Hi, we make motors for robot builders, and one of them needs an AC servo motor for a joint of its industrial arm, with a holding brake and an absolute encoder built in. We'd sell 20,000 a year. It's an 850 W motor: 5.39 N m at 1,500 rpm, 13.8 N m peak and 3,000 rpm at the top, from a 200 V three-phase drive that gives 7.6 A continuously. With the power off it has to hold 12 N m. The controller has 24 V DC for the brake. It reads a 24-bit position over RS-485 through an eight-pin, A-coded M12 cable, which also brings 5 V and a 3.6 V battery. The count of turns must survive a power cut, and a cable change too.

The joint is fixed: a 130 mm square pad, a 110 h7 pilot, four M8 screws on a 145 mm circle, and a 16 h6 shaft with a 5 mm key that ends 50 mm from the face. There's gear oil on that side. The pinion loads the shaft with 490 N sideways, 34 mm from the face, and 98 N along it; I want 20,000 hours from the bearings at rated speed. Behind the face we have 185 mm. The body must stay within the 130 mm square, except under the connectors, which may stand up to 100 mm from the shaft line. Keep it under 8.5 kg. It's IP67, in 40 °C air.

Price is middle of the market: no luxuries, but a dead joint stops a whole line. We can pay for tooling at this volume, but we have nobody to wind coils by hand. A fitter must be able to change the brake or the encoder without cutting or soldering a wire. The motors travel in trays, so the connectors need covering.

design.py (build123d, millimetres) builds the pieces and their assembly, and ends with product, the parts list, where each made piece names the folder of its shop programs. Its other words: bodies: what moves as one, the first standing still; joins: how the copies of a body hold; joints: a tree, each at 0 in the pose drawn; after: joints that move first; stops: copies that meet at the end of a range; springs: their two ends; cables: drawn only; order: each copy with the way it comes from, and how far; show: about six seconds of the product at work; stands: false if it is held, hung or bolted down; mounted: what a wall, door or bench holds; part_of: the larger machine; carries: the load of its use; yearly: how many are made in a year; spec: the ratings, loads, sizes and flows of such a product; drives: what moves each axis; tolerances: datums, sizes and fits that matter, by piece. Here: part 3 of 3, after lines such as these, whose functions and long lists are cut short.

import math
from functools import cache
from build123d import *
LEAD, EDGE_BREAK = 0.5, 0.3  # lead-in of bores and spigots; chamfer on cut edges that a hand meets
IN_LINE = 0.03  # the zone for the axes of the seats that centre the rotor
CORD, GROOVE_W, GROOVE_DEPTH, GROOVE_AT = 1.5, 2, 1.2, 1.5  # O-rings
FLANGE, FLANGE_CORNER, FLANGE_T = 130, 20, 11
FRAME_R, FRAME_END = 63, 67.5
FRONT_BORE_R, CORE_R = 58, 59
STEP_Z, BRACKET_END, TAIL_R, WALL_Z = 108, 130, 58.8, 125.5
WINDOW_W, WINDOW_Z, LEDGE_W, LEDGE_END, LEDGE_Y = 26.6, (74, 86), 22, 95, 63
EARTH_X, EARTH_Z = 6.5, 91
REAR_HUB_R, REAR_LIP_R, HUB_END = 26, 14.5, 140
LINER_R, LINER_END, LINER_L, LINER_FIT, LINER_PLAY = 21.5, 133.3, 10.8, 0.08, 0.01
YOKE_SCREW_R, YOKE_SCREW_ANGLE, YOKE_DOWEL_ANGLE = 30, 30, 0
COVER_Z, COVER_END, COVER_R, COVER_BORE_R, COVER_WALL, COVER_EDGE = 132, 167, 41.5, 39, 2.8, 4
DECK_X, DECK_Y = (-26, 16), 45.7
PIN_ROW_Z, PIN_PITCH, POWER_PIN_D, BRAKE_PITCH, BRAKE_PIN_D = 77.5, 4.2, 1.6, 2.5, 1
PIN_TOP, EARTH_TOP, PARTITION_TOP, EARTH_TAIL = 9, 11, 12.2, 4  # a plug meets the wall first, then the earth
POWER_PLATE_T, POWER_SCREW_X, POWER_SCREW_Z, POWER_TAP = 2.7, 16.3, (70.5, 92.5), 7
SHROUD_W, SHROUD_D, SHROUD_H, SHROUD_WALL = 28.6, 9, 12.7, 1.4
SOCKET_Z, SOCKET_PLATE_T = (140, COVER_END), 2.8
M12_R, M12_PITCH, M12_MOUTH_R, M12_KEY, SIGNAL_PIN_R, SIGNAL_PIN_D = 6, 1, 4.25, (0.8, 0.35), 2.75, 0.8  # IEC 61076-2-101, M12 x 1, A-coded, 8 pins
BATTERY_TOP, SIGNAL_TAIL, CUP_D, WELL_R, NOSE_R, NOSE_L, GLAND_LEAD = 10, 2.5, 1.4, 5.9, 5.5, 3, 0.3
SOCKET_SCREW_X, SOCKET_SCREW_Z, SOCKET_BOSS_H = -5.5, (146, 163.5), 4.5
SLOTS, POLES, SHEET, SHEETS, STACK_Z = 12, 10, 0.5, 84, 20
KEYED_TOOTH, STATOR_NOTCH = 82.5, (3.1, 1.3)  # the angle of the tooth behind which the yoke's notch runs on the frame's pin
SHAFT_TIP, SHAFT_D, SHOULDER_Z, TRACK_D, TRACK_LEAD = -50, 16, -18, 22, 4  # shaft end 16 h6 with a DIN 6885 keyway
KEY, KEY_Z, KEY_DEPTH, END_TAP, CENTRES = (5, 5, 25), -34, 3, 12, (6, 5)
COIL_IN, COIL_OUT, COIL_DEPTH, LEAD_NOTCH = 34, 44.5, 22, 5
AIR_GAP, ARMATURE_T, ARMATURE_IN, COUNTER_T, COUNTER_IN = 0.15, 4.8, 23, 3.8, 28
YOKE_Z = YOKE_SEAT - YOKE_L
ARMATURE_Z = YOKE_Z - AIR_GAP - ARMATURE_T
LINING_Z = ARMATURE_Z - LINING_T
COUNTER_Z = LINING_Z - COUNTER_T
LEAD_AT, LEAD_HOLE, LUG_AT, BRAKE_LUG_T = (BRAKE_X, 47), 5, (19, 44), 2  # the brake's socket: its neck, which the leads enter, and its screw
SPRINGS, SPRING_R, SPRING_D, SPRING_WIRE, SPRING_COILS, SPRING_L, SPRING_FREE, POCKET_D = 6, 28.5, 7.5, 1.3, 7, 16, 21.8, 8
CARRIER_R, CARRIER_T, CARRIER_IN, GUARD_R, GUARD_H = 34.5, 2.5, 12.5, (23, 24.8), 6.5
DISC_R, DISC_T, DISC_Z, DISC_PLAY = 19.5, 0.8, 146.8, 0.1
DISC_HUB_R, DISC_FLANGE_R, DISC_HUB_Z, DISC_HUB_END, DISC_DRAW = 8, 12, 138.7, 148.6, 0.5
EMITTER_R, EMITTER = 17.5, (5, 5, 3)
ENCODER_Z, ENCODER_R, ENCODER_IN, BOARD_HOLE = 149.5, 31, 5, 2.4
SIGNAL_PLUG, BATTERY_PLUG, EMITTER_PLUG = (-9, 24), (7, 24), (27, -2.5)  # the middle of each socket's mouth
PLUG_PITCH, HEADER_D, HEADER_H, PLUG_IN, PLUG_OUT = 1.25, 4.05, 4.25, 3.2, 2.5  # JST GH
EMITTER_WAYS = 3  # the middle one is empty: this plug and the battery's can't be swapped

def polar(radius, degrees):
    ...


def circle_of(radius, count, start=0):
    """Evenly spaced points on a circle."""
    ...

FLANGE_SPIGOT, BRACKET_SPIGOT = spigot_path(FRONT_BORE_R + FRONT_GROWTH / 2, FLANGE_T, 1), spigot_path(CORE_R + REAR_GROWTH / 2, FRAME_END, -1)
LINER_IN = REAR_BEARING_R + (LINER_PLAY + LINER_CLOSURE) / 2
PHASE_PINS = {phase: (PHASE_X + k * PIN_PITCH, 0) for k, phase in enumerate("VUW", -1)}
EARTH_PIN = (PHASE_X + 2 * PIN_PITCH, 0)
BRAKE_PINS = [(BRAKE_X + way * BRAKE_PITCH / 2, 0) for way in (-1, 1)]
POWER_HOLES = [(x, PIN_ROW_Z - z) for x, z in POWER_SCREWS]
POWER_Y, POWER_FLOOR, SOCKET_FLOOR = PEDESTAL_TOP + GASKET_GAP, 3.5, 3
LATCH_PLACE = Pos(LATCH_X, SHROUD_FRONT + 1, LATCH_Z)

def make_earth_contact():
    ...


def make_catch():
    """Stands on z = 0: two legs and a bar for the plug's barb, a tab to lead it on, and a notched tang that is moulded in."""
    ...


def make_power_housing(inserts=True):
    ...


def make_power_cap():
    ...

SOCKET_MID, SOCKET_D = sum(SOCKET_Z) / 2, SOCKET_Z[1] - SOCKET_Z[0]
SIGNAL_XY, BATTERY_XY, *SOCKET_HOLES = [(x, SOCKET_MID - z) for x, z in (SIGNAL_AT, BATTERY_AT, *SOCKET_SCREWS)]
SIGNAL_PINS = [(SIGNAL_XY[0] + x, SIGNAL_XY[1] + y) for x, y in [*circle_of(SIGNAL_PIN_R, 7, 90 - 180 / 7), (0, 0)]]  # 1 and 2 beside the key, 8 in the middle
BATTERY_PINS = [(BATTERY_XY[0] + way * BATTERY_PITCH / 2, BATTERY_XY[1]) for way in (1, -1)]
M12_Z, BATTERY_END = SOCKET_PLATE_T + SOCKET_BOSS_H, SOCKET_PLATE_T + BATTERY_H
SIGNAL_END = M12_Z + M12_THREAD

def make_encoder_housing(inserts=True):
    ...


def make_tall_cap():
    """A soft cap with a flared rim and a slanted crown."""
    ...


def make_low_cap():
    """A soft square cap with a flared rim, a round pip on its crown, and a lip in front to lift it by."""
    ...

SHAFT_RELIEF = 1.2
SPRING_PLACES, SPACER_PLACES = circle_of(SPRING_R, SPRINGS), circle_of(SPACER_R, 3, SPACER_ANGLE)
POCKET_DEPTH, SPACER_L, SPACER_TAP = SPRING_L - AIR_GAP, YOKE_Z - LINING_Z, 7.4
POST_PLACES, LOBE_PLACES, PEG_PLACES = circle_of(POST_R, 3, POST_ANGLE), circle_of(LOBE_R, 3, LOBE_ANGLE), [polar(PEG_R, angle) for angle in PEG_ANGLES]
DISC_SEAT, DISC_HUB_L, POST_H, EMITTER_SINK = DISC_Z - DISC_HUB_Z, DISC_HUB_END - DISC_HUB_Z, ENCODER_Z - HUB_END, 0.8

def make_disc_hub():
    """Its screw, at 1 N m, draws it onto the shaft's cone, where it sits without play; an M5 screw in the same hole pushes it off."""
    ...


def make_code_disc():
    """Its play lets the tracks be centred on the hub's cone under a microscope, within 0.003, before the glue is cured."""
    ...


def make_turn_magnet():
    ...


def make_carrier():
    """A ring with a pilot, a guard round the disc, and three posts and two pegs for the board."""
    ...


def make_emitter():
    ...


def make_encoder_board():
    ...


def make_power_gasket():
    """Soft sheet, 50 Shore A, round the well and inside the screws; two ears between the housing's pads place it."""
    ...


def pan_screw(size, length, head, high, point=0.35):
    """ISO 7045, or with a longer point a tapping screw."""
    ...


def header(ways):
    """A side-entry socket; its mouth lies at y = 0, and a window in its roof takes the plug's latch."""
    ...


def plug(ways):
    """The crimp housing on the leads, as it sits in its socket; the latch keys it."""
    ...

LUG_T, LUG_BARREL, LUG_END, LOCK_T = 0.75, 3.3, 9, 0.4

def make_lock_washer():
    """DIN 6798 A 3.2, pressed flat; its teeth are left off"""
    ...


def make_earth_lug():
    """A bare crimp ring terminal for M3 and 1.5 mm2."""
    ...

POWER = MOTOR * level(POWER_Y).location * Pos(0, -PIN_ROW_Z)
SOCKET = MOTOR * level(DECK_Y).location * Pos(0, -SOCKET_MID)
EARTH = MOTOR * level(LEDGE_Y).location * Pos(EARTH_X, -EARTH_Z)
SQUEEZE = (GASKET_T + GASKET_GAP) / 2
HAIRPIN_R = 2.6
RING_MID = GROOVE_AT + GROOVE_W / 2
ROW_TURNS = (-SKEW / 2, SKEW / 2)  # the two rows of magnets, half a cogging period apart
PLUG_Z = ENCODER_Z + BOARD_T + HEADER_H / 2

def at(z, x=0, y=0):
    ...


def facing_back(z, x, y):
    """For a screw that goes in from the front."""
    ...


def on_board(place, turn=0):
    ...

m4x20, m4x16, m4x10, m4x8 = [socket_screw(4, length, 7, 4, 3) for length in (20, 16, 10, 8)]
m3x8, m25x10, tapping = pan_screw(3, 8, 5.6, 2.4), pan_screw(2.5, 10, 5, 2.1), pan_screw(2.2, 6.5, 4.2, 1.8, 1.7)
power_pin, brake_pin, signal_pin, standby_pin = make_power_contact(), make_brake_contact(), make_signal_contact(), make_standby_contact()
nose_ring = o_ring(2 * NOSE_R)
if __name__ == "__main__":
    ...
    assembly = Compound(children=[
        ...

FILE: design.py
        facing_back(COUNTER_Z - BRAKE_LUG_T, *LUG_AT) * pan_screw(3, 6, 5.6, 2.4),  # Brake socket screw-1
        *[at(BRACKET_END, *p) * m4x16 for p in circle_of(YOKE_SCREW_R, 3, YOKE_SCREW_ANGLE)],  # Yoke screw
        at(HUB_END) * make_carrier(),  # Encoder carrier-1
        *[at(HUB_END + CARRIER_T, *p) * m3x8 for p in LOBE_PLACES],  # Carrier screw
        at(HUB_END + CARRIER_T - EMITTER_SINK, EMITTER_R) * make_emitter(),  # Emitter-1
        at(DISC_HUB_Z) * make_disc_hub(),  # Disc hub-1
        at(DISC_Z) * make_code_disc(),  # Code disc-1
        at(DISC_Z + DISC_T) * make_turn_magnet(),  # Turn magnet-1
        at(DISC_HUB_END) * m4x8,  # Disc screw-1
        at(ENCODER_Z) * make_encoder_board(),  # Encoder board-1
        *[on_board(p) * tapping for p in POST_PLACES],  # Board screw
        on_board(SIGNAL_PLUG) * header(len(SIGNAL_PINS)),  # Signal socket-1
        on_board(SIGNAL_PLUG) * plug(len(SIGNAL_PINS)),  # Signal plug-1
        on_board(BATTERY_PLUG) * header(len(BATTERY_PINS)),  # Two-way socket-1
        on_board(BATTERY_PLUG) * plug(len(BATTERY_PINS)),  # Two-way plug-1
        on_board(EMITTER_PLUG, -90) * header(EMITTER_WAYS),  # Three-way socket-1
        on_board(EMITTER_PLUG, -90) * plug(EMITTER_WAYS),  # Three-way plug-1
        EARTH * make_lock_washer(),  # Earth washer-1
        EARTH * Pos(Z=LOCK_T) * make_earth_lug(),  # Earth terminal-1
        EARTH * Pos(Z=LOCK_T + LUG_T) * pan_screw(3, 6, 5.6, 2.4),  # Earth screw-1
        POWER * Pos(Z=-SQUEEZE) * make_power_gasket(),  # Power gasket-1
        POWER * make_power_housing(),  # Power connector housing-1
        *[POWER * Pos(*p) * power_pin for p in PHASE_PINS.values()],  # Power contact
        POWER * Pos(*EARTH_PIN) * make_earth_contact(),  # Earth contact-1
        *[POWER * Pos(*p) * brake_pin for p in BRAKE_PINS],  # Brake contact
        POWER * LATCH_PLACE * make_catch(),  # Plug catch-1
        *[POWER * Pos(*p, POWER_PLATE_T) * m25x10 for p in POWER_HOLES],  # Connector screw
        POWER * Pos(Z=SHROUD_H) * make_power_cap(),  # Power cap-1
        *[SOCKET * Pos(*p, -GROOVE_W / 2) * nose_ring for p in (SIGNAL_XY, BATTERY_XY)],  # Connector O-ring
        SOCKET * make_encoder_housing(),  # Encoder connector housing-1
        *[SOCKET * Pos(*p) * signal_pin for p in SIGNAL_PINS],  # Signal contact
        *[SOCKET * Pos(*p) * standby_pin for p in BATTERY_PINS],  # Stand-by contact
        SOCKET * Pos(*SOCKET_HOLES[0], SOCKET_PLATE_T + SOCKET_BOSS_H) * pan_screw(2, 10, 4, 1.6),  # Long socket screw-1
        SOCKET * Pos(*SOCKET_HOLES[1], SOCKET_PLATE_T) * pan_screw(2, 6, 4, 1.6),  # Short socket screw-1
        SOCKET * Pos(*SIGNAL_XY, SOCKET_PLATE_T) * make_tall_cap(),  # Signal cap-1
        SOCKET * Pos(*BATTERY_XY, SOCKET_PLATE_T) * make_low_cap(),  # Battery cap-1
    ])


# ================================================================ product
BACK, FRONT, UP, DOWN = [0, 1, 0], [0, -1, 0], [0, 0, 1], [0, 0, -1]


def point(x, y, z):
    """From the motor's frame to the product's."""
    return [round(-x, 2), round(z, 2), round(y + FLANGE / 2, 2)]


def way(x, y, z):
    return [round(-x, 3), round(z, 3), round(y, 3)]


def copies(name, count, first=1):
    return [f"{name}-{first + k}" for k in range(count)]


def put(names, side=None, travel=None, **more):
    step = {"put": [names] if isinstance(names, str) else names, **more}
    return {**step, "from": side, "travel": travel} if side else step


def wire(d, colour, *path):
    """A lead through (point, direction) pairs in the motor's frame."""
    return {"d": d, "finish": f"{colour} plastic", "through": [["housing", point(*p), way(*v)] for p, v in path]}


def made(folder, material, finish, **more):
    return {"folder": folder, "material": material, "finish": finish, **more}


def bought(name, material, finish, grams, **more):
    return {"bought": name, "material": material, "finish": finish, "grams": grams, **more}


def fit(radius, z, band, **more):
    """A round face on the shaft line that is held to an ISO 286 band."""
    return {"at": [round(radius, 3), 0, round(z, 3)], "size": band, **more}


def spigot_fits(path):
    """A spigot's two lands, and the root of the groove between them."""
    return [fit(start[0], (start[1] + end[1]) / 2, band, position=IN_LINE) for start, end, band in zip(path[::2], path[1::2], ("h7", "h8", "h7"))]


YOKE_SHEETS, SEGMENTS = copies("Stator lamination", SHEETS), [copies("Stator tooth lamination", SHEETS, 1 + k * SHEETS) for k in range(SLOTS)]
ROTOR_SHEETS, MAGNETS = copies("Rotor lamination", SHEETS), copies("Rotor magnet", 2 * POLES)
SOCKETS = ["Signal socket-1", "Two-way socket-1", "Three-way socket-1"]
ROTOR_CORES = [ROTOR_SHEETS[:SHEETS // 2], ROTOR_SHEETS[SHEETS // 2:]]
POWER_INSERTS = [*copies("Power contact", 3), "Earth contact-1", *copies("Brake contact", 2), "Plug catch-1"]
SIGNAL_INSERTS = [*copies("Signal contact", len(SIGNAL_PINS)), *copies("Stand-by contact", len(BATTERY_PINS))]


def stacked(sheets):
    return [put(sheets[0]), *[put(sheet, BACK, 5) for sheet in sheets[1:]]]


def segment_steps(k):
    return [*stacked(SEGMENTS[k]), put(f"Tooth insulator-{k + 1}", FRONT, 25),
            put(f"Lead insulator-{k + 1}", BACK, 25), put(f"Stator coil-{k + 1}", in_place="wound")]


def earth_lead():
    """It lies in a loop in the well, long enough to screw its terminal down while the connector is off."""
    x, tail, y, z = EARTH_PIN[0], POWER_Y - EARTH_TAIL + 1, LEDGE_Y + LOCK_T + LUG_BARREL / 2, sum((PIN_ROW_Z + 3, WINDOW_Z[1])) / 2
    return wire(1.8, "green", ((EARTH_X - LUG_END, y, EARTH_Z), (-1, 0, 0)), ((-9, y - 0.5, WINDOW_Z[1]), (-0.2, -0.5, -1)), ((-4, 58, z - 0.5), (1, -0.3, 0)),
                ((5, 58, z - 0.5), (1, 0.3, 0)), ((10.5, y - 1, z + 1), (0.2, 1, 0.4)), ((7.5, tail, WINDOW_Z[1] + 0.5), (-1, 0.3, -0.1)),
                ((x, tail, z - 2.5), (0, 0, -1)), ((x, tail, PIN_ROW_Z + POWER_PIN_D / 2), (0, 0, -1)))


def brake_lead(side):
    """From the coil straight forward through the notches of yoke and armature."""
    x, y = LEAD_AT[0] + 0.7 * side, LEAD_AT[1]
    start = math.sqrt((COIL_OUT - 0.1) ** 2 - x**2)
    return wire(1, "yellow", ((x, start, YOKE_Z + y - start), (0, 1, 0)), ((x, y, YOKE_Z), (0, 0, -1)), ((x, y, LINING_Z), (0, 0, -1)))


def signal_leads(pins, mouth, colours):
    """Contact 1 goes to way 1, at the plug's +x end, and so on. Each lies in a hairpin behind the board, long enough to plug it in while the cover is off."""
    leads, turn, low, far = [], mouth[1] + PLUG_OUT + 0.5, -8, PLUG_Z + 4 * HAIRPIN_R
    for k, ((x, y), colour) in enumerate(zip(pins, colours)):
        z, lane = SOCKET_MID - y, mouth[0] - (k - (len(pins) - 1) / 2) * PLUG_PITCH
        leads.append(wire(0.8, colour, ((x, DECK_Y - SIGNAL_TAIL + LEAD, z), (0, -1, 0)), ((x, 37, z), (0, -1, 0)), ((lane, turn - 3, far), (0, -1, 0)), ((lane, low, far), (0, -1, 0)),
                          ((lane, low - HAIRPIN_R, far - HAIRPIN_R), (0, 0, -1)), ((lane, low, far - 2 * HAIRPIN_R), (0, 1, 0)), ((lane, turn, far - 2 * HAIRPIN_R), (0, 1, 0)),
                          ((lane, turn + HAIRPIN_R, PLUG_Z + HAIRPIN_R), (0, 0, -1)), ((lane, turn - 0.5, PLUG_Z), (0, -1, 0))))
    return leads


def emitter_lead(side, colour):
    y, z = side * PLUG_PITCH / 2, HUB_END + CARRIER_T + 1
    return wire(0.6, colour, ((EMITTER_R + EMITTER[0] / 2, y, z), (1, 0, 0)), ((ENCODER_R - 1, y, z), (1, 0, 0)),
                ((ENCODER_R + 4, EMITTER_PLUG[1] / 2 + y, (z + PLUG_Z) / 2), (0, 0, 1)), ((EMITTER_PLUG[0] + PLUG_OUT, EMITTER_PLUG[1] + side * PLUG_PITCH, PLUG_Z), (-1, 0, 0)))


product = {
    "name": "AC servo motor for a robot joint, 850 W, with brake and absolute encoder",
    "yearly": 20000,
    "pieces": {
        "Front flange": made("front_flange", "aluminium A380", "aluminium", inside="black paint"),  # all but its machined faces is painted black
        "Frame": made("frame", "aluminium A380", "black paint"),
        "Rear bracket": made("rear_bracket", "aluminium A380", "black paint"),
        "Encoder cover": made("encoder_cover", "aluminium A380", "black paint"),
        "Label": made("label", "PET", "white plastic"),
        "Stator lamination": made("stator_lamination", "electrical steel M400-50A", "steel"),
        "Stator tooth lamination": made("tooth_lamination", "electrical steel M400-50A", "steel"),
        "Tooth insulator": made("tooth_insulator", "PPS-GF40", "#d9cfb0 plastic"),
        "Lead insulator": made("lead_insulator", "PPS-GF40", "#d9cfb0 plastic"),
        "Wiring board": made("wiring_board", "FR4", "green"),
        "Shaft": made("shaft", "alloy steel 42CrMo4", "bright steel"),
        "Rotor lamination": made("rotor_lamination", "electrical steel M400-50A", "steel"),
        "Balance ring": made("balance_ring", "sintered steel", "steel"),
        "Front balance ring": made("front_balance_ring", "sintered steel", "steel"),
        "Bearing retainer": made("bearing_retainer", "steel DC01", "zinc steel"),
        "Bearing liner": made("bearing_liner", "steel C45", "bright steel"),
        "Brake hub": made("brake_hub", "sintered steel", "steel"),
        "Brake yoke": made("brake_yoke", "mild steel S235", "zinc steel"),
        "Brake spring": made("brake_spring", "spring steel", "steel"),
        "Brake armature": made("brake_armature", "mild steel S235", "zinc steel"),
        "Friction disc": made("friction_disc", "bakelite", "#6b4a2e plastic"),
        "Brake spacer": made("brake_spacer", "sintered steel", "steel"),
        "Counter plate": made("counter_plate", "mild steel S235", "zinc steel"),
        "Encoder carrier": made("encoder_carrier", "PPS-GF40", "dark grey plastic"),
        "Disc hub": made("disc_hub", "aluminium 6061-T6", "aluminium"),
        "Encoder board": made("encoder_board", "FR4", "green"),
        "Power gasket": made("power_gasket", "rubber NBR", "black rubber"),
        "Power connector housing": made("power_housing", "PBT-GF30 V0", "black plastic"),
        "Plug catch": made("plug_catch", "stainless spring steel 301", "stainless steel"),
        "Power cap": made("power_cap", "TPE", "black plastic"),
        "Encoder connector housing": made("encoder_housing", "PBT-GF30 V0", "black plastic",
                                          threads=[{"male": True, "d": 2 * M12_R, "pitch": M12_PITCH, "from": [*SIGNAL_XY, SIGNAL_END], "to": [*SIGNAL_XY, M12_Z]}]),
        "Signal cap": made("signal_cap", "TPE", "black plastic"),
        "Battery cap": made("battery_cap", "TPE", "black plastic"),

        "Stator coil": bought("enamelled copper winding wire 1.0 mm, grade 2, class F, 4.4 m for 33 turns", "copper", "copper", 31),
        "Front potting": bought("filled epoxy potting resin, class F", "epoxy resin", "#4a4038 plastic", 45),
        "Rear potting": bought("filled epoxy potting resin, class F, flame-retardant", "epoxy resin", "#4a4038 plastic", 55),
        "Rotor magnet": bought("sintered NdFeB arc magnet N42UH, R37.2 x 3.5 x 21, 31.5 degrees", "neodymium magnet", "nickel", 11.8),
        "Magnet wrap": bought("resin-impregnated glass-fibre banding tape 0.2 mm", "glass fibre", "#d8c98a plastic", 4),
        "Brake coil": bought("enamelled copper winding wire 0.35 mm, 1300 turns: brake coil 24 V 10 W", "copper", "copper", 276),
        "Front bearing inner": {"bought": "BEARING 6005"},
        "Front bearing outer": {"bought": "BEARING 6005"},
        "Rear bearing inner": {"bought": "BEARING 6003"},
        "Rear bearing outer": {"bought": "BEARING 6003"},
        "Wave washer": bought("wave spring washer for a 37 mm bore, 36.6 x 30.4 x 0.5, 3.5 high when free, 70 N at 2.2", "spring steel", "bright steel", 1.3, flexible=True),
        "Front circlip": bought("shaft circlip DIN 471 25 x 1.2, groove 23.9 x 1.3", "spring steel", "blackened spring steel", 1.8),
        "Hub circlip": bought("shaft circlip DIN 471 28 x 1.5, groove 26.6 x 1.6", "spring steel", "blackened spring steel", 2.7),
        "Rear circlip": bought("shaft circlip DIN 471 17 x 1, groove 16.2 x 1.1", "spring steel", "blackened spring steel", 0.8),
        "Output key": bought("parallel key DIN6885 A 5 x 5 x 25, steel C45", "steel C45", "bright steel", 4.7),
        "Hub key": bought("parallel key DIN6885 A 8 x 7 x 18, steel C45", "steel C45", "bright steel", 7.1),
        "Dowel": {"bought": "ISO2338 3x8"},
        "Stator key": {"bought": "ISO2338 3x5"},
        "Skew pin": bought("slotted spring pin ISO 8752 6 x 40, heavy duty, 26.04 kN", "spring steel", "blackened spring steel", 5.3),
        "Oil seal": bought("rotary shaft seal 22 x 40 x 6, two lips, FKM", "rubber FKM", "#3d221a plastic", 11),
        "Flange O-ring": {"bought": "ORING 113x1.5"},
        "Bracket O-ring": {"bought": "ORING 115x1.5"},
        "Cover O-ring": {"bought": "ORING 75x1.5"},
        "Connector O-ring": {"bought": "ORING 11x1.5"},
        "Code disc": bought("chrome-on-glass nonius code disc for the iC-PN3924, 1024 lines, 39 x 16.2 x 0.8", "glass", "chrome", 2),
        "Turn magnet": bought("bonded two-pole ring magnet 23 x 16 x 1, magnetised through its thickness in two halves", "ferrite", "dark grey plastic", 1),
        "Emitter": bought("collimated infrared LED 850 nm 20 mA with two leads", "plastic", "black plastic", 0.2),
        "Signal socket": bought("board connector JST GH SM08B-GHS-TB, 8 ways, 1 A", "PA9T", "#e8e2d0 plastic", 0.3),
        "Signal plug": bought("latching plug JST GHR-08V-S, 8 ways, 1 A", "PBT", "white plastic", 0.2),
        "Two-way socket": bought("board connector JST GH SM02B-GHS-TB, 2 ways, 1 A", "PA9T", "#e8e2d0 plastic", 0.15),
        "Two-way plug": bought("latching plug JST GHR-02V-S, 2 ways, 1 A", "PBT", "white plastic", 0.1),
        "Three-way socket": bought("board connector JST GH SM03B-GHS-TB, 3 ways, 1 A", "PA9T", "#e8e2d0 plastic", 0.18),
        "Three-way plug": bought("latching plug JST GHR-03V-S, 3 ways, 1 A", "PBT", "white plastic", 0.12),
        "Phase socket": bought("blind-mate board socket with floating contacts for 1.6 mm pins, 3 ways at 4.2, 250 V 20 A", "PA9T", "black plastic", 2),
        "Brake socket": bought("blind-mate panel socket with floating crimp contacts for 1 mm pins, 2 ways at 2.5, 3 A", "PA9T", "black plastic", 0.8),
        "Power contact": bought("double-ended pin contact with collar, 1.6 mm, 250 V 20 A, silver-plated", "brass", "silver", 0.65),
        "Earth contact": bought("solder pin contact with collar, 1.6 mm, 20 A, silver-plated", "brass", "silver", 0.27),
        "Brake contact": bought("double-ended pin contact with collar, 1 mm, 3 A, silver-plated", "brass", "silver", 0.25),
        "Signal contact": bought("pin contact with collar and solder cup, 0.8 mm, 16.8 long, 2 A, gold-plated", "brass", "gold", 0.1),
        "Stand-by contact": bought("pin contact with collar and solder cup, 0.8 mm, 12.5 long, 2 A, gold-plated", "brass", "gold", 0.08),
        "Earth terminal": bought("bare crimp ring terminal M3, 0.5-1.5 mm2", "copper, tinned", "tin", 0.4),
        "Earth washer": bought("serrated lock washer DIN 6798 A 3.2", "spring steel", "zinc steel", 0.05),
        "Flange screw": {"bought": "ISO4762 M6x16", "finish": "blackened steel"},
        "Bracket screw": {"bought": "ISO4762 M5x20", "finish": "blackened steel"},
        "Cover screw": {"bought": "ISO4762 M4x10", "finish": "blackened steel"},
        "Retainer screw": {"bought": "ISO7380 M3x8"},
        "Brake screw": {"bought": "ISO4762 M4x20"},
        "Brake socket screw": {"bought": "ISO7045 M3x6"},
        "Yoke screw": {"bought": "ISO4762 M4x16"},
        "Carrier screw": {"bought": "ISO7045 M3x8"},
        "Disc screw": {"bought": "ISO4762 M4x8"},
        "Board screw": {"bought": "TAPPING 2.2x6.5"},
        "Earth screw": {"bought": "ISO7045 M3x6"},
        "Connector screw": {"bought": "ISO7045 M2.5x10", "finish": "nickel"},
        "Long socket screw": {"bought": "ISO7045 M2x10", "finish": "nickel"},
        "Short socket screw": {"bought": "ISO7045 M2x6", "finish": "blackened steel"},
    },
    "tolerances": {
        "Front flange": {"features": spigot_fits(FLANGE_SPIGOT)},
        "Frame": {"features": [fit(FRONT_BORE_R, FLANGE_T + RING_MID, "H7", position=IN_LINE), fit(CORE_R, FRAME_END - RING_MID, "H7", position=IN_LINE)]},
        "Rear bracket": {"features": [*spigot_fits(BRACKET_SPIGOT), fit(LINER_R, LINER_END - LINER_L / 2, "H6", position=IN_LINE)]},
        "Bearing liner": {"features": [fit(LINER_R + LINER_FIT / 2, LINER_L / 2, "h6"), fit(LINER_IN, LINER_L / 2, "H6")]},
    },
    "bodies": {
        "housing": ["Front flange-1"],
        "rotor": ["Shaft-1", "Output key-1", *ROTOR_SHEETS, *copies("Skew pin", 2), *MAGNETS, "Magnet wrap-1", "Balance ring-1", "Front balance ring-1", "Front bearing inner-1", "Front circlip-1",
                  "Rear bearing inner-1", "Rear circlip-1", "Hub key-1", "Brake hub-1", "Hub circlip-1", "Friction disc-1", "Disc hub-1", "Code disc-1", "Turn magnet-1", "Disc screw-1"],
        # The friction disc also floats along the hub's teeth, so that it runs free of both plates
        "armature": ["Brake armature-1"],
    },
    "joins": [
        *[[a, b, "glue"] for sheets in [YOKE_SHEETS, *SEGMENTS, *ROTOR_CORES] for a, b in zip(sheets, sheets[1:])],  # bonding varnish
        *[[f"Stator coil-{k + 1}", "Wiring board-1", "solder"] for k in range(SLOTS)],
        *[[f"Stator coil-{k + 1}", resin, "glue"] for k in range(SLOTS) for resin in ("Front potting-1", "Rear potting-1")],
        *[[sheets[0], "Front potting-1", "glue"] for sheets in SEGMENTS],
        *[[sheets[k], YOKE_SHEETS[k], "glue"] for sheets in SEGMENTS for k in (0, SHEETS // 2, -1)],  # epoxy all along the dovetails
        *[[sheet, "Frame-1", "press"] for sheet in YOKE_SHEETS],  # the shrink fit
        ["Front potting-1", "Frame-1", "glue"],
        ["Phase socket-1", "Wiring board-1", "solder"],
        ["Stator key-1", "Frame-1", "press"],
        *[[f"Dowel-{k}", f"{piece}-1", "press"] for k, piece in enumerate(("Frame", "Frame", "Brake yoke", "Encoder cover"), 1)],
        ["Bearing liner-1", "Rear bracket-1", "press"],
        *[[pin, sheets[SHEETS // 4], "press"] for pin in copies("Skew pin", 2) for sheets in ROTOR_CORES],
        ["Label-1", "Frame-1", "glue"],
        *[[sheet, "Shaft-1", "press"] for sheet in ROTOR_SHEETS[math.ceil(SHAFT_RELIEF / SHEET):]],
        *[[magnet, ROTOR_SHEETS[SHEETS // 4 + k // POLES * SHEETS // 2], "glue"] for k, magnet in enumerate(MAGNETS)],
        *[[magnet, "Magnet wrap-1", "glue"] for magnet in MAGNETS],
        ["Balance ring-1", "Shaft-1", "press"],
        ["Front balance ring-1", "Shaft-1", "press"],
        ["Output key-1", "Shaft-1", "press"],
        ["Hub key-1", "Shaft-1", "press"],
        ["Front bearing outer-1", "Front flange-1", "glue"],  # retaining compound: no end float, and no creep in the warm aluminium
        ["Front bearing inner-1", "Shaft-1", "press"],
        ["Rear bearing inner-1", "Shaft-1", "press"],
        *[[f"{clip} circlip-1", "Shaft-1", "snap"] for clip in ("Front", "Hub", "Rear")],
        ["Oil seal-1", "Front flange-1", "press"],
        ["Brake coil-1", "Brake yoke-1", "glue"],
        ["Emitter-1", "Encoder carrier-1", "glue"],
        ["Code disc-1", "Disc hub-1", "glue"],
        ["Turn magnet-1", "Disc hub-1", "glue"],
        *[[socket, "Encoder board-1", "solder"] for socket in SOCKETS],
        *[[socket.replace("socket", "plug"), socket, "snap"] for socket in SOCKETS],
        *[["Power connector housing-1", insert, "overmould"] for insert in POWER_INSERTS],
        *[["Encoder connector housing-1", insert, "overmould"] for insert in SIGNAL_INSERTS],
        ["Power cap-1", "Power connector housing-1", "press"],
        ["Signal cap-1", "Encoder connector housing-1", "press"],
        ["Battery cap-1", "Encoder connector housing-1", "press"],
    ],
    "joints": [
        {"name": "brake", "type": "slide", "on": "housing", "moves": "armature", "at": point(0, 0, ARMATURE_Z), "axis": BACK, "range": [0, AIR_GAP]},
        {"name": "shaft", "type": "hinge", "on": "housing", "moves": "rotor", "at": point(0, 0, 0), "axis": FRONT, "after": {"brake": AIR_GAP}},
    ],
    "stops": [{"joint": "brake", "at": 0, "between": ["Brake armature-1", "Friction disc-1"]},
              {"joint": "brake", "at": AIR_GAP, "between": ["Brake armature-1", "Brake yoke-1"]}],
    "springs": [{"copy": f"Brake spring-{k + 1}", "from": ["armature", point(*p, YOKE_Z - AIR_GAP)], "to": ["housing", point(*p, YOKE_Z + POCKET_DEPTH)]} for k, p in enumerate(SPRING_PLACES)],
    # The six springs press with 607 N, and two faces at R38.5 hold 16 N m with a friction of 0.35, three times the rated torque, and 13 N m with 0.28.
    "drives": [{"joint": "shaft", "by": ["Stator coil-1", "Rotor magnet-1"], "rated": 5.39, "peak": 13.8, "speed": 18000, "brake": True}],
    # Rails, all from the robot's controller, which also holds the fuses, the overload trip, safe torque off, the stop circuit and the brake's relay and suppressor:
    #   three phases 200 V, 6.9 A rated and 17 A peak: power contacts -> phase socket -> wiring board -> four coils a phase, in star
    #   earth: earth contact -> green lead -> ring terminal on a serrated washer, under its own screw in the rear bracket
    #   24 V, 0.41 A: brake contacts -> brake socket -> yellow leads -> brake coil
    #   5 V 0.1 A with two returns, RS-485 pair, 3.6 V battery pair and shield: signal contacts 1 to 8 -> J1 of the encoder board, pin for pin:
    #     1 red 5 V, 2 black return, 3 blue A, 4 white B, 5 orange battery, 6 brown its return, 7 grey second return, 8 green shield
    #   3.6 V stand-by battery: stand-by contacts 1 (orange, plus) and 2 (brown) -> J2;  the read head's regulated 20 mA: J3 -> red and black leads -> emitter
    "cables": [
        earth_lead(), brake_lead(-1), brake_lead(1),
        *signal_leads(SIGNAL_PINS, SIGNAL_PLUG, ("red", "black", "blue", "white", "orange", "brown", "grey", "green")),
        *signal_leads(BATTERY_PINS, BATTERY_PLUG, ("orange", "brown")),
        emitter_lead(-1, "red"), emitter_lead(1, "black"),
    ],
    # Every screw in metal but the earth screw goes in with thread-locking compound. The frame goes onto the stator at 150 C.
    # The friction disc is clamped on a centring mandrel; as the rear end goes on, the shaft is turned until the hub's teeth drop in.
    # Last, the rotor is locked by a direct current, and the code disc's angle to the poles is written to the encoder's memory.
    "order": [
        *[{"group": f"segment {k + 1}", "steps": segment_steps(k)} for k in range(SLOTS)],
        {"group": "wiring", "steps": [put("Wiring board-1"), put("Phase socket-1", BACK, 10)]},
        {"group": "stator", "steps": [*stacked(YOKE_SHEETS), *[put(f"@segment {k + 1}", BACK, 70) for k in range(SLOTS)], put("@wiring", BACK, 15)]},
        put("Frame-1"), put("Stator key-1", way(*polar(1, KEYED_TOOTH), 0), 10), put("Dowel-1", FRONT, 10), put("Dowel-2", BACK, 10),
        put("@stator", BACK, 70),
        put("Front potting-1", in_place="poured"),
        put("Rear potting-1", in_place="poured"),
        *[{"group": f"rotor core {k + 1}", "steps": stacked(sheets)} for k, sheets in enumerate(ROTOR_CORES)],
        {"group": "rotor core", "steps": [put("@rotor core 1"), put("@rotor core 2", BACK, 10), put(copies("Skew pin", 2), BACK, 45)]},
        {"group": "rotor", "steps": [
            put("Shaft-1"), put("@rotor core", BACK, 135), put("Balance ring-1", BACK, 90), put("Front balance ring-1", FRONT, 75),
            *[put(magnet, way(*polar(1, ROW_TURNS[k // POLES] + 360 * k / POLES), 0), 15) for k, magnet in enumerate(MAGNETS)],
            put("Magnet wrap-1", in_place="wound"),
            put("Hub key-1", UP, 15), put("Brake hub-1", BACK, 80), put("Hub circlip-1", BACK, 60),
            put(["Rear bearing outer-1", "Rear bearing inner-1"], BACK, 35), put("Rear circlip-1", BACK, 20)]},
        {"group": "drive end", "steps": [
            put("Front flange-1"), put(["Front bearing outer-1", "Front bearing inner-1"], BACK, 20), put("Bearing retainer-1", BACK, 10),
            put(copies("Retainer screw", 4), BACK, 15), put("@rotor", BACK, 80), put("Front circlip-1", FRONT, 60), put("Oil seal-1", FRONT, 55), put("Flange O-ring-1", BACK, 140)]},
        put("@drive end", FRONT, 145),
        put(copies("Flange screw", 4), FRONT, 30),
        {"group": "brake", "steps": [
            put("Brake yoke-1"), put("Dowel-3", BACK, 10), put("Brake coil-1", FRONT, 25), put(copies("Brake spring", SPRINGS), FRONT, 25), put("Brake armature-1", FRONT, 15),
            put(copies("Brake spacer", 3), FRONT, 15), put("Friction disc-1", FRONT, 15), put("Counter plate-1", FRONT, 10), put(copies("Brake screw", 3), FRONT, 25),
            put("Brake socket-1", FRONT, 10), put("Brake socket screw-1", FRONT, 15)]},
        {"group": "rear end", "steps": [
            put("Rear bracket-1"), put("Wave washer-1", FRONT, 80), put("Bearing liner-1", FRONT, 80), put("@brake", FRONT, 70), put(copies("Yoke screw", 3), BACK, 30),
            put("Bracket O-ring-1", FRONT, 10), put("Cover O-ring-1", BACK, 15)]},
        put("@rear end", BACK, 95),
        put(copies("Bracket screw", 4), BACK, 75),
        put("Earth washer-1", UP, 15), put("Earth terminal-1", UP, 15), put("Earth screw-1", UP, 20), put("Power gasket-1", UP, 10),
        {"group": "power connector", "steps": [put(POWER_INSERTS), put("Power connector housing-1", UP, 40)]},
        put("@power connector", UP, 35), put(copies("Connector screw", 4), UP, 25),
        {"group": "carrier", "steps": [put("Encoder carrier-1"), put("Emitter-1", BACK, 15)]},
        put("@carrier", BACK, 15), put(copies("Carrier screw", 3), BACK, 25),
        {"group": "disc", "steps": [put("Disc hub-1"), put("Code disc-1", BACK, 10), put("Turn magnet-1", BACK, 10)]},
        put("@disc", BACK, 15), put("Disc screw-1", BACK, 15),
        {"group": "board", "steps": [put("Encoder board-1"), put(SOCKETS, BACK, 10)]},
        put("@board", BACK, 10), put(copies("Board screw", 3), BACK, 12),
        {"group": "encoder connector", "steps": [put(SIGNAL_INSERTS), put("Encoder connector housing-1", UP, 15), put(copies("Connector O-ring", 2), DOWN, 10)]},
        {"group": "cover", "steps": [put("Encoder cover-1"), put("Dowel-4", FRONT, 10), put("@encoder connector", UP, 15),
                                     put(["Long socket screw-1", "Short socket screw-1"], UP, 25)]},
        put("Three-way plug-1", way(1, 0, 0), 10), put(["Signal plug-1", "Two-way plug-1"], UP, 12),
        put("@cover", BACK, 35), put(copies("Cover screw", 4), BACK, 45),
        put(["Power cap-1", "Signal cap-1", "Battery cap-1"], UP, 20), put("Output key-1", UP, 10), put("Label-1", UP, 10),
    ],
    "show": [{"move": {"brake": AIR_GAP}, "seconds": 0.4}, {"move": {"shaft": 720}, "seconds": 2.2}, {"move": {"shaft": 450}, "seconds": 1.2},
             {"move": {"shaft": 540}, "seconds": 0.7}, {"move": {"shaft": 0}, "seconds": 1.6}, {"move": {"brake": 0}, "seconds": 0.4}],
    "stands": False, "mounted": ["Front flange-1"], "part_of": "industrial robot arm",
    "carries": [{"on": ["Shaft-1"], "newtons": 490}],
    "spec": {
        "size": [FLANGE, COVER_END - SHAFT_TIP, None], "grams": 7500, "volts": 200, "watts": 850, "ip": 67,
        "mates": [["Front flange-1", "PCD 145"], ["Encoder connector housing-1", "M12x1"]],
        "loads": [{"on": "Shaft-1", "newtons": 490, "way": DOWN, "at": point(0, 0, KEY_Z)}, {"on": "Shaft-1", "newtons": 98, "way": BACK, "at": point(0, 0, SHAFT_TIP)},
                  {"joint": "shaft", "newton_metres": 13.8}],
    },
}
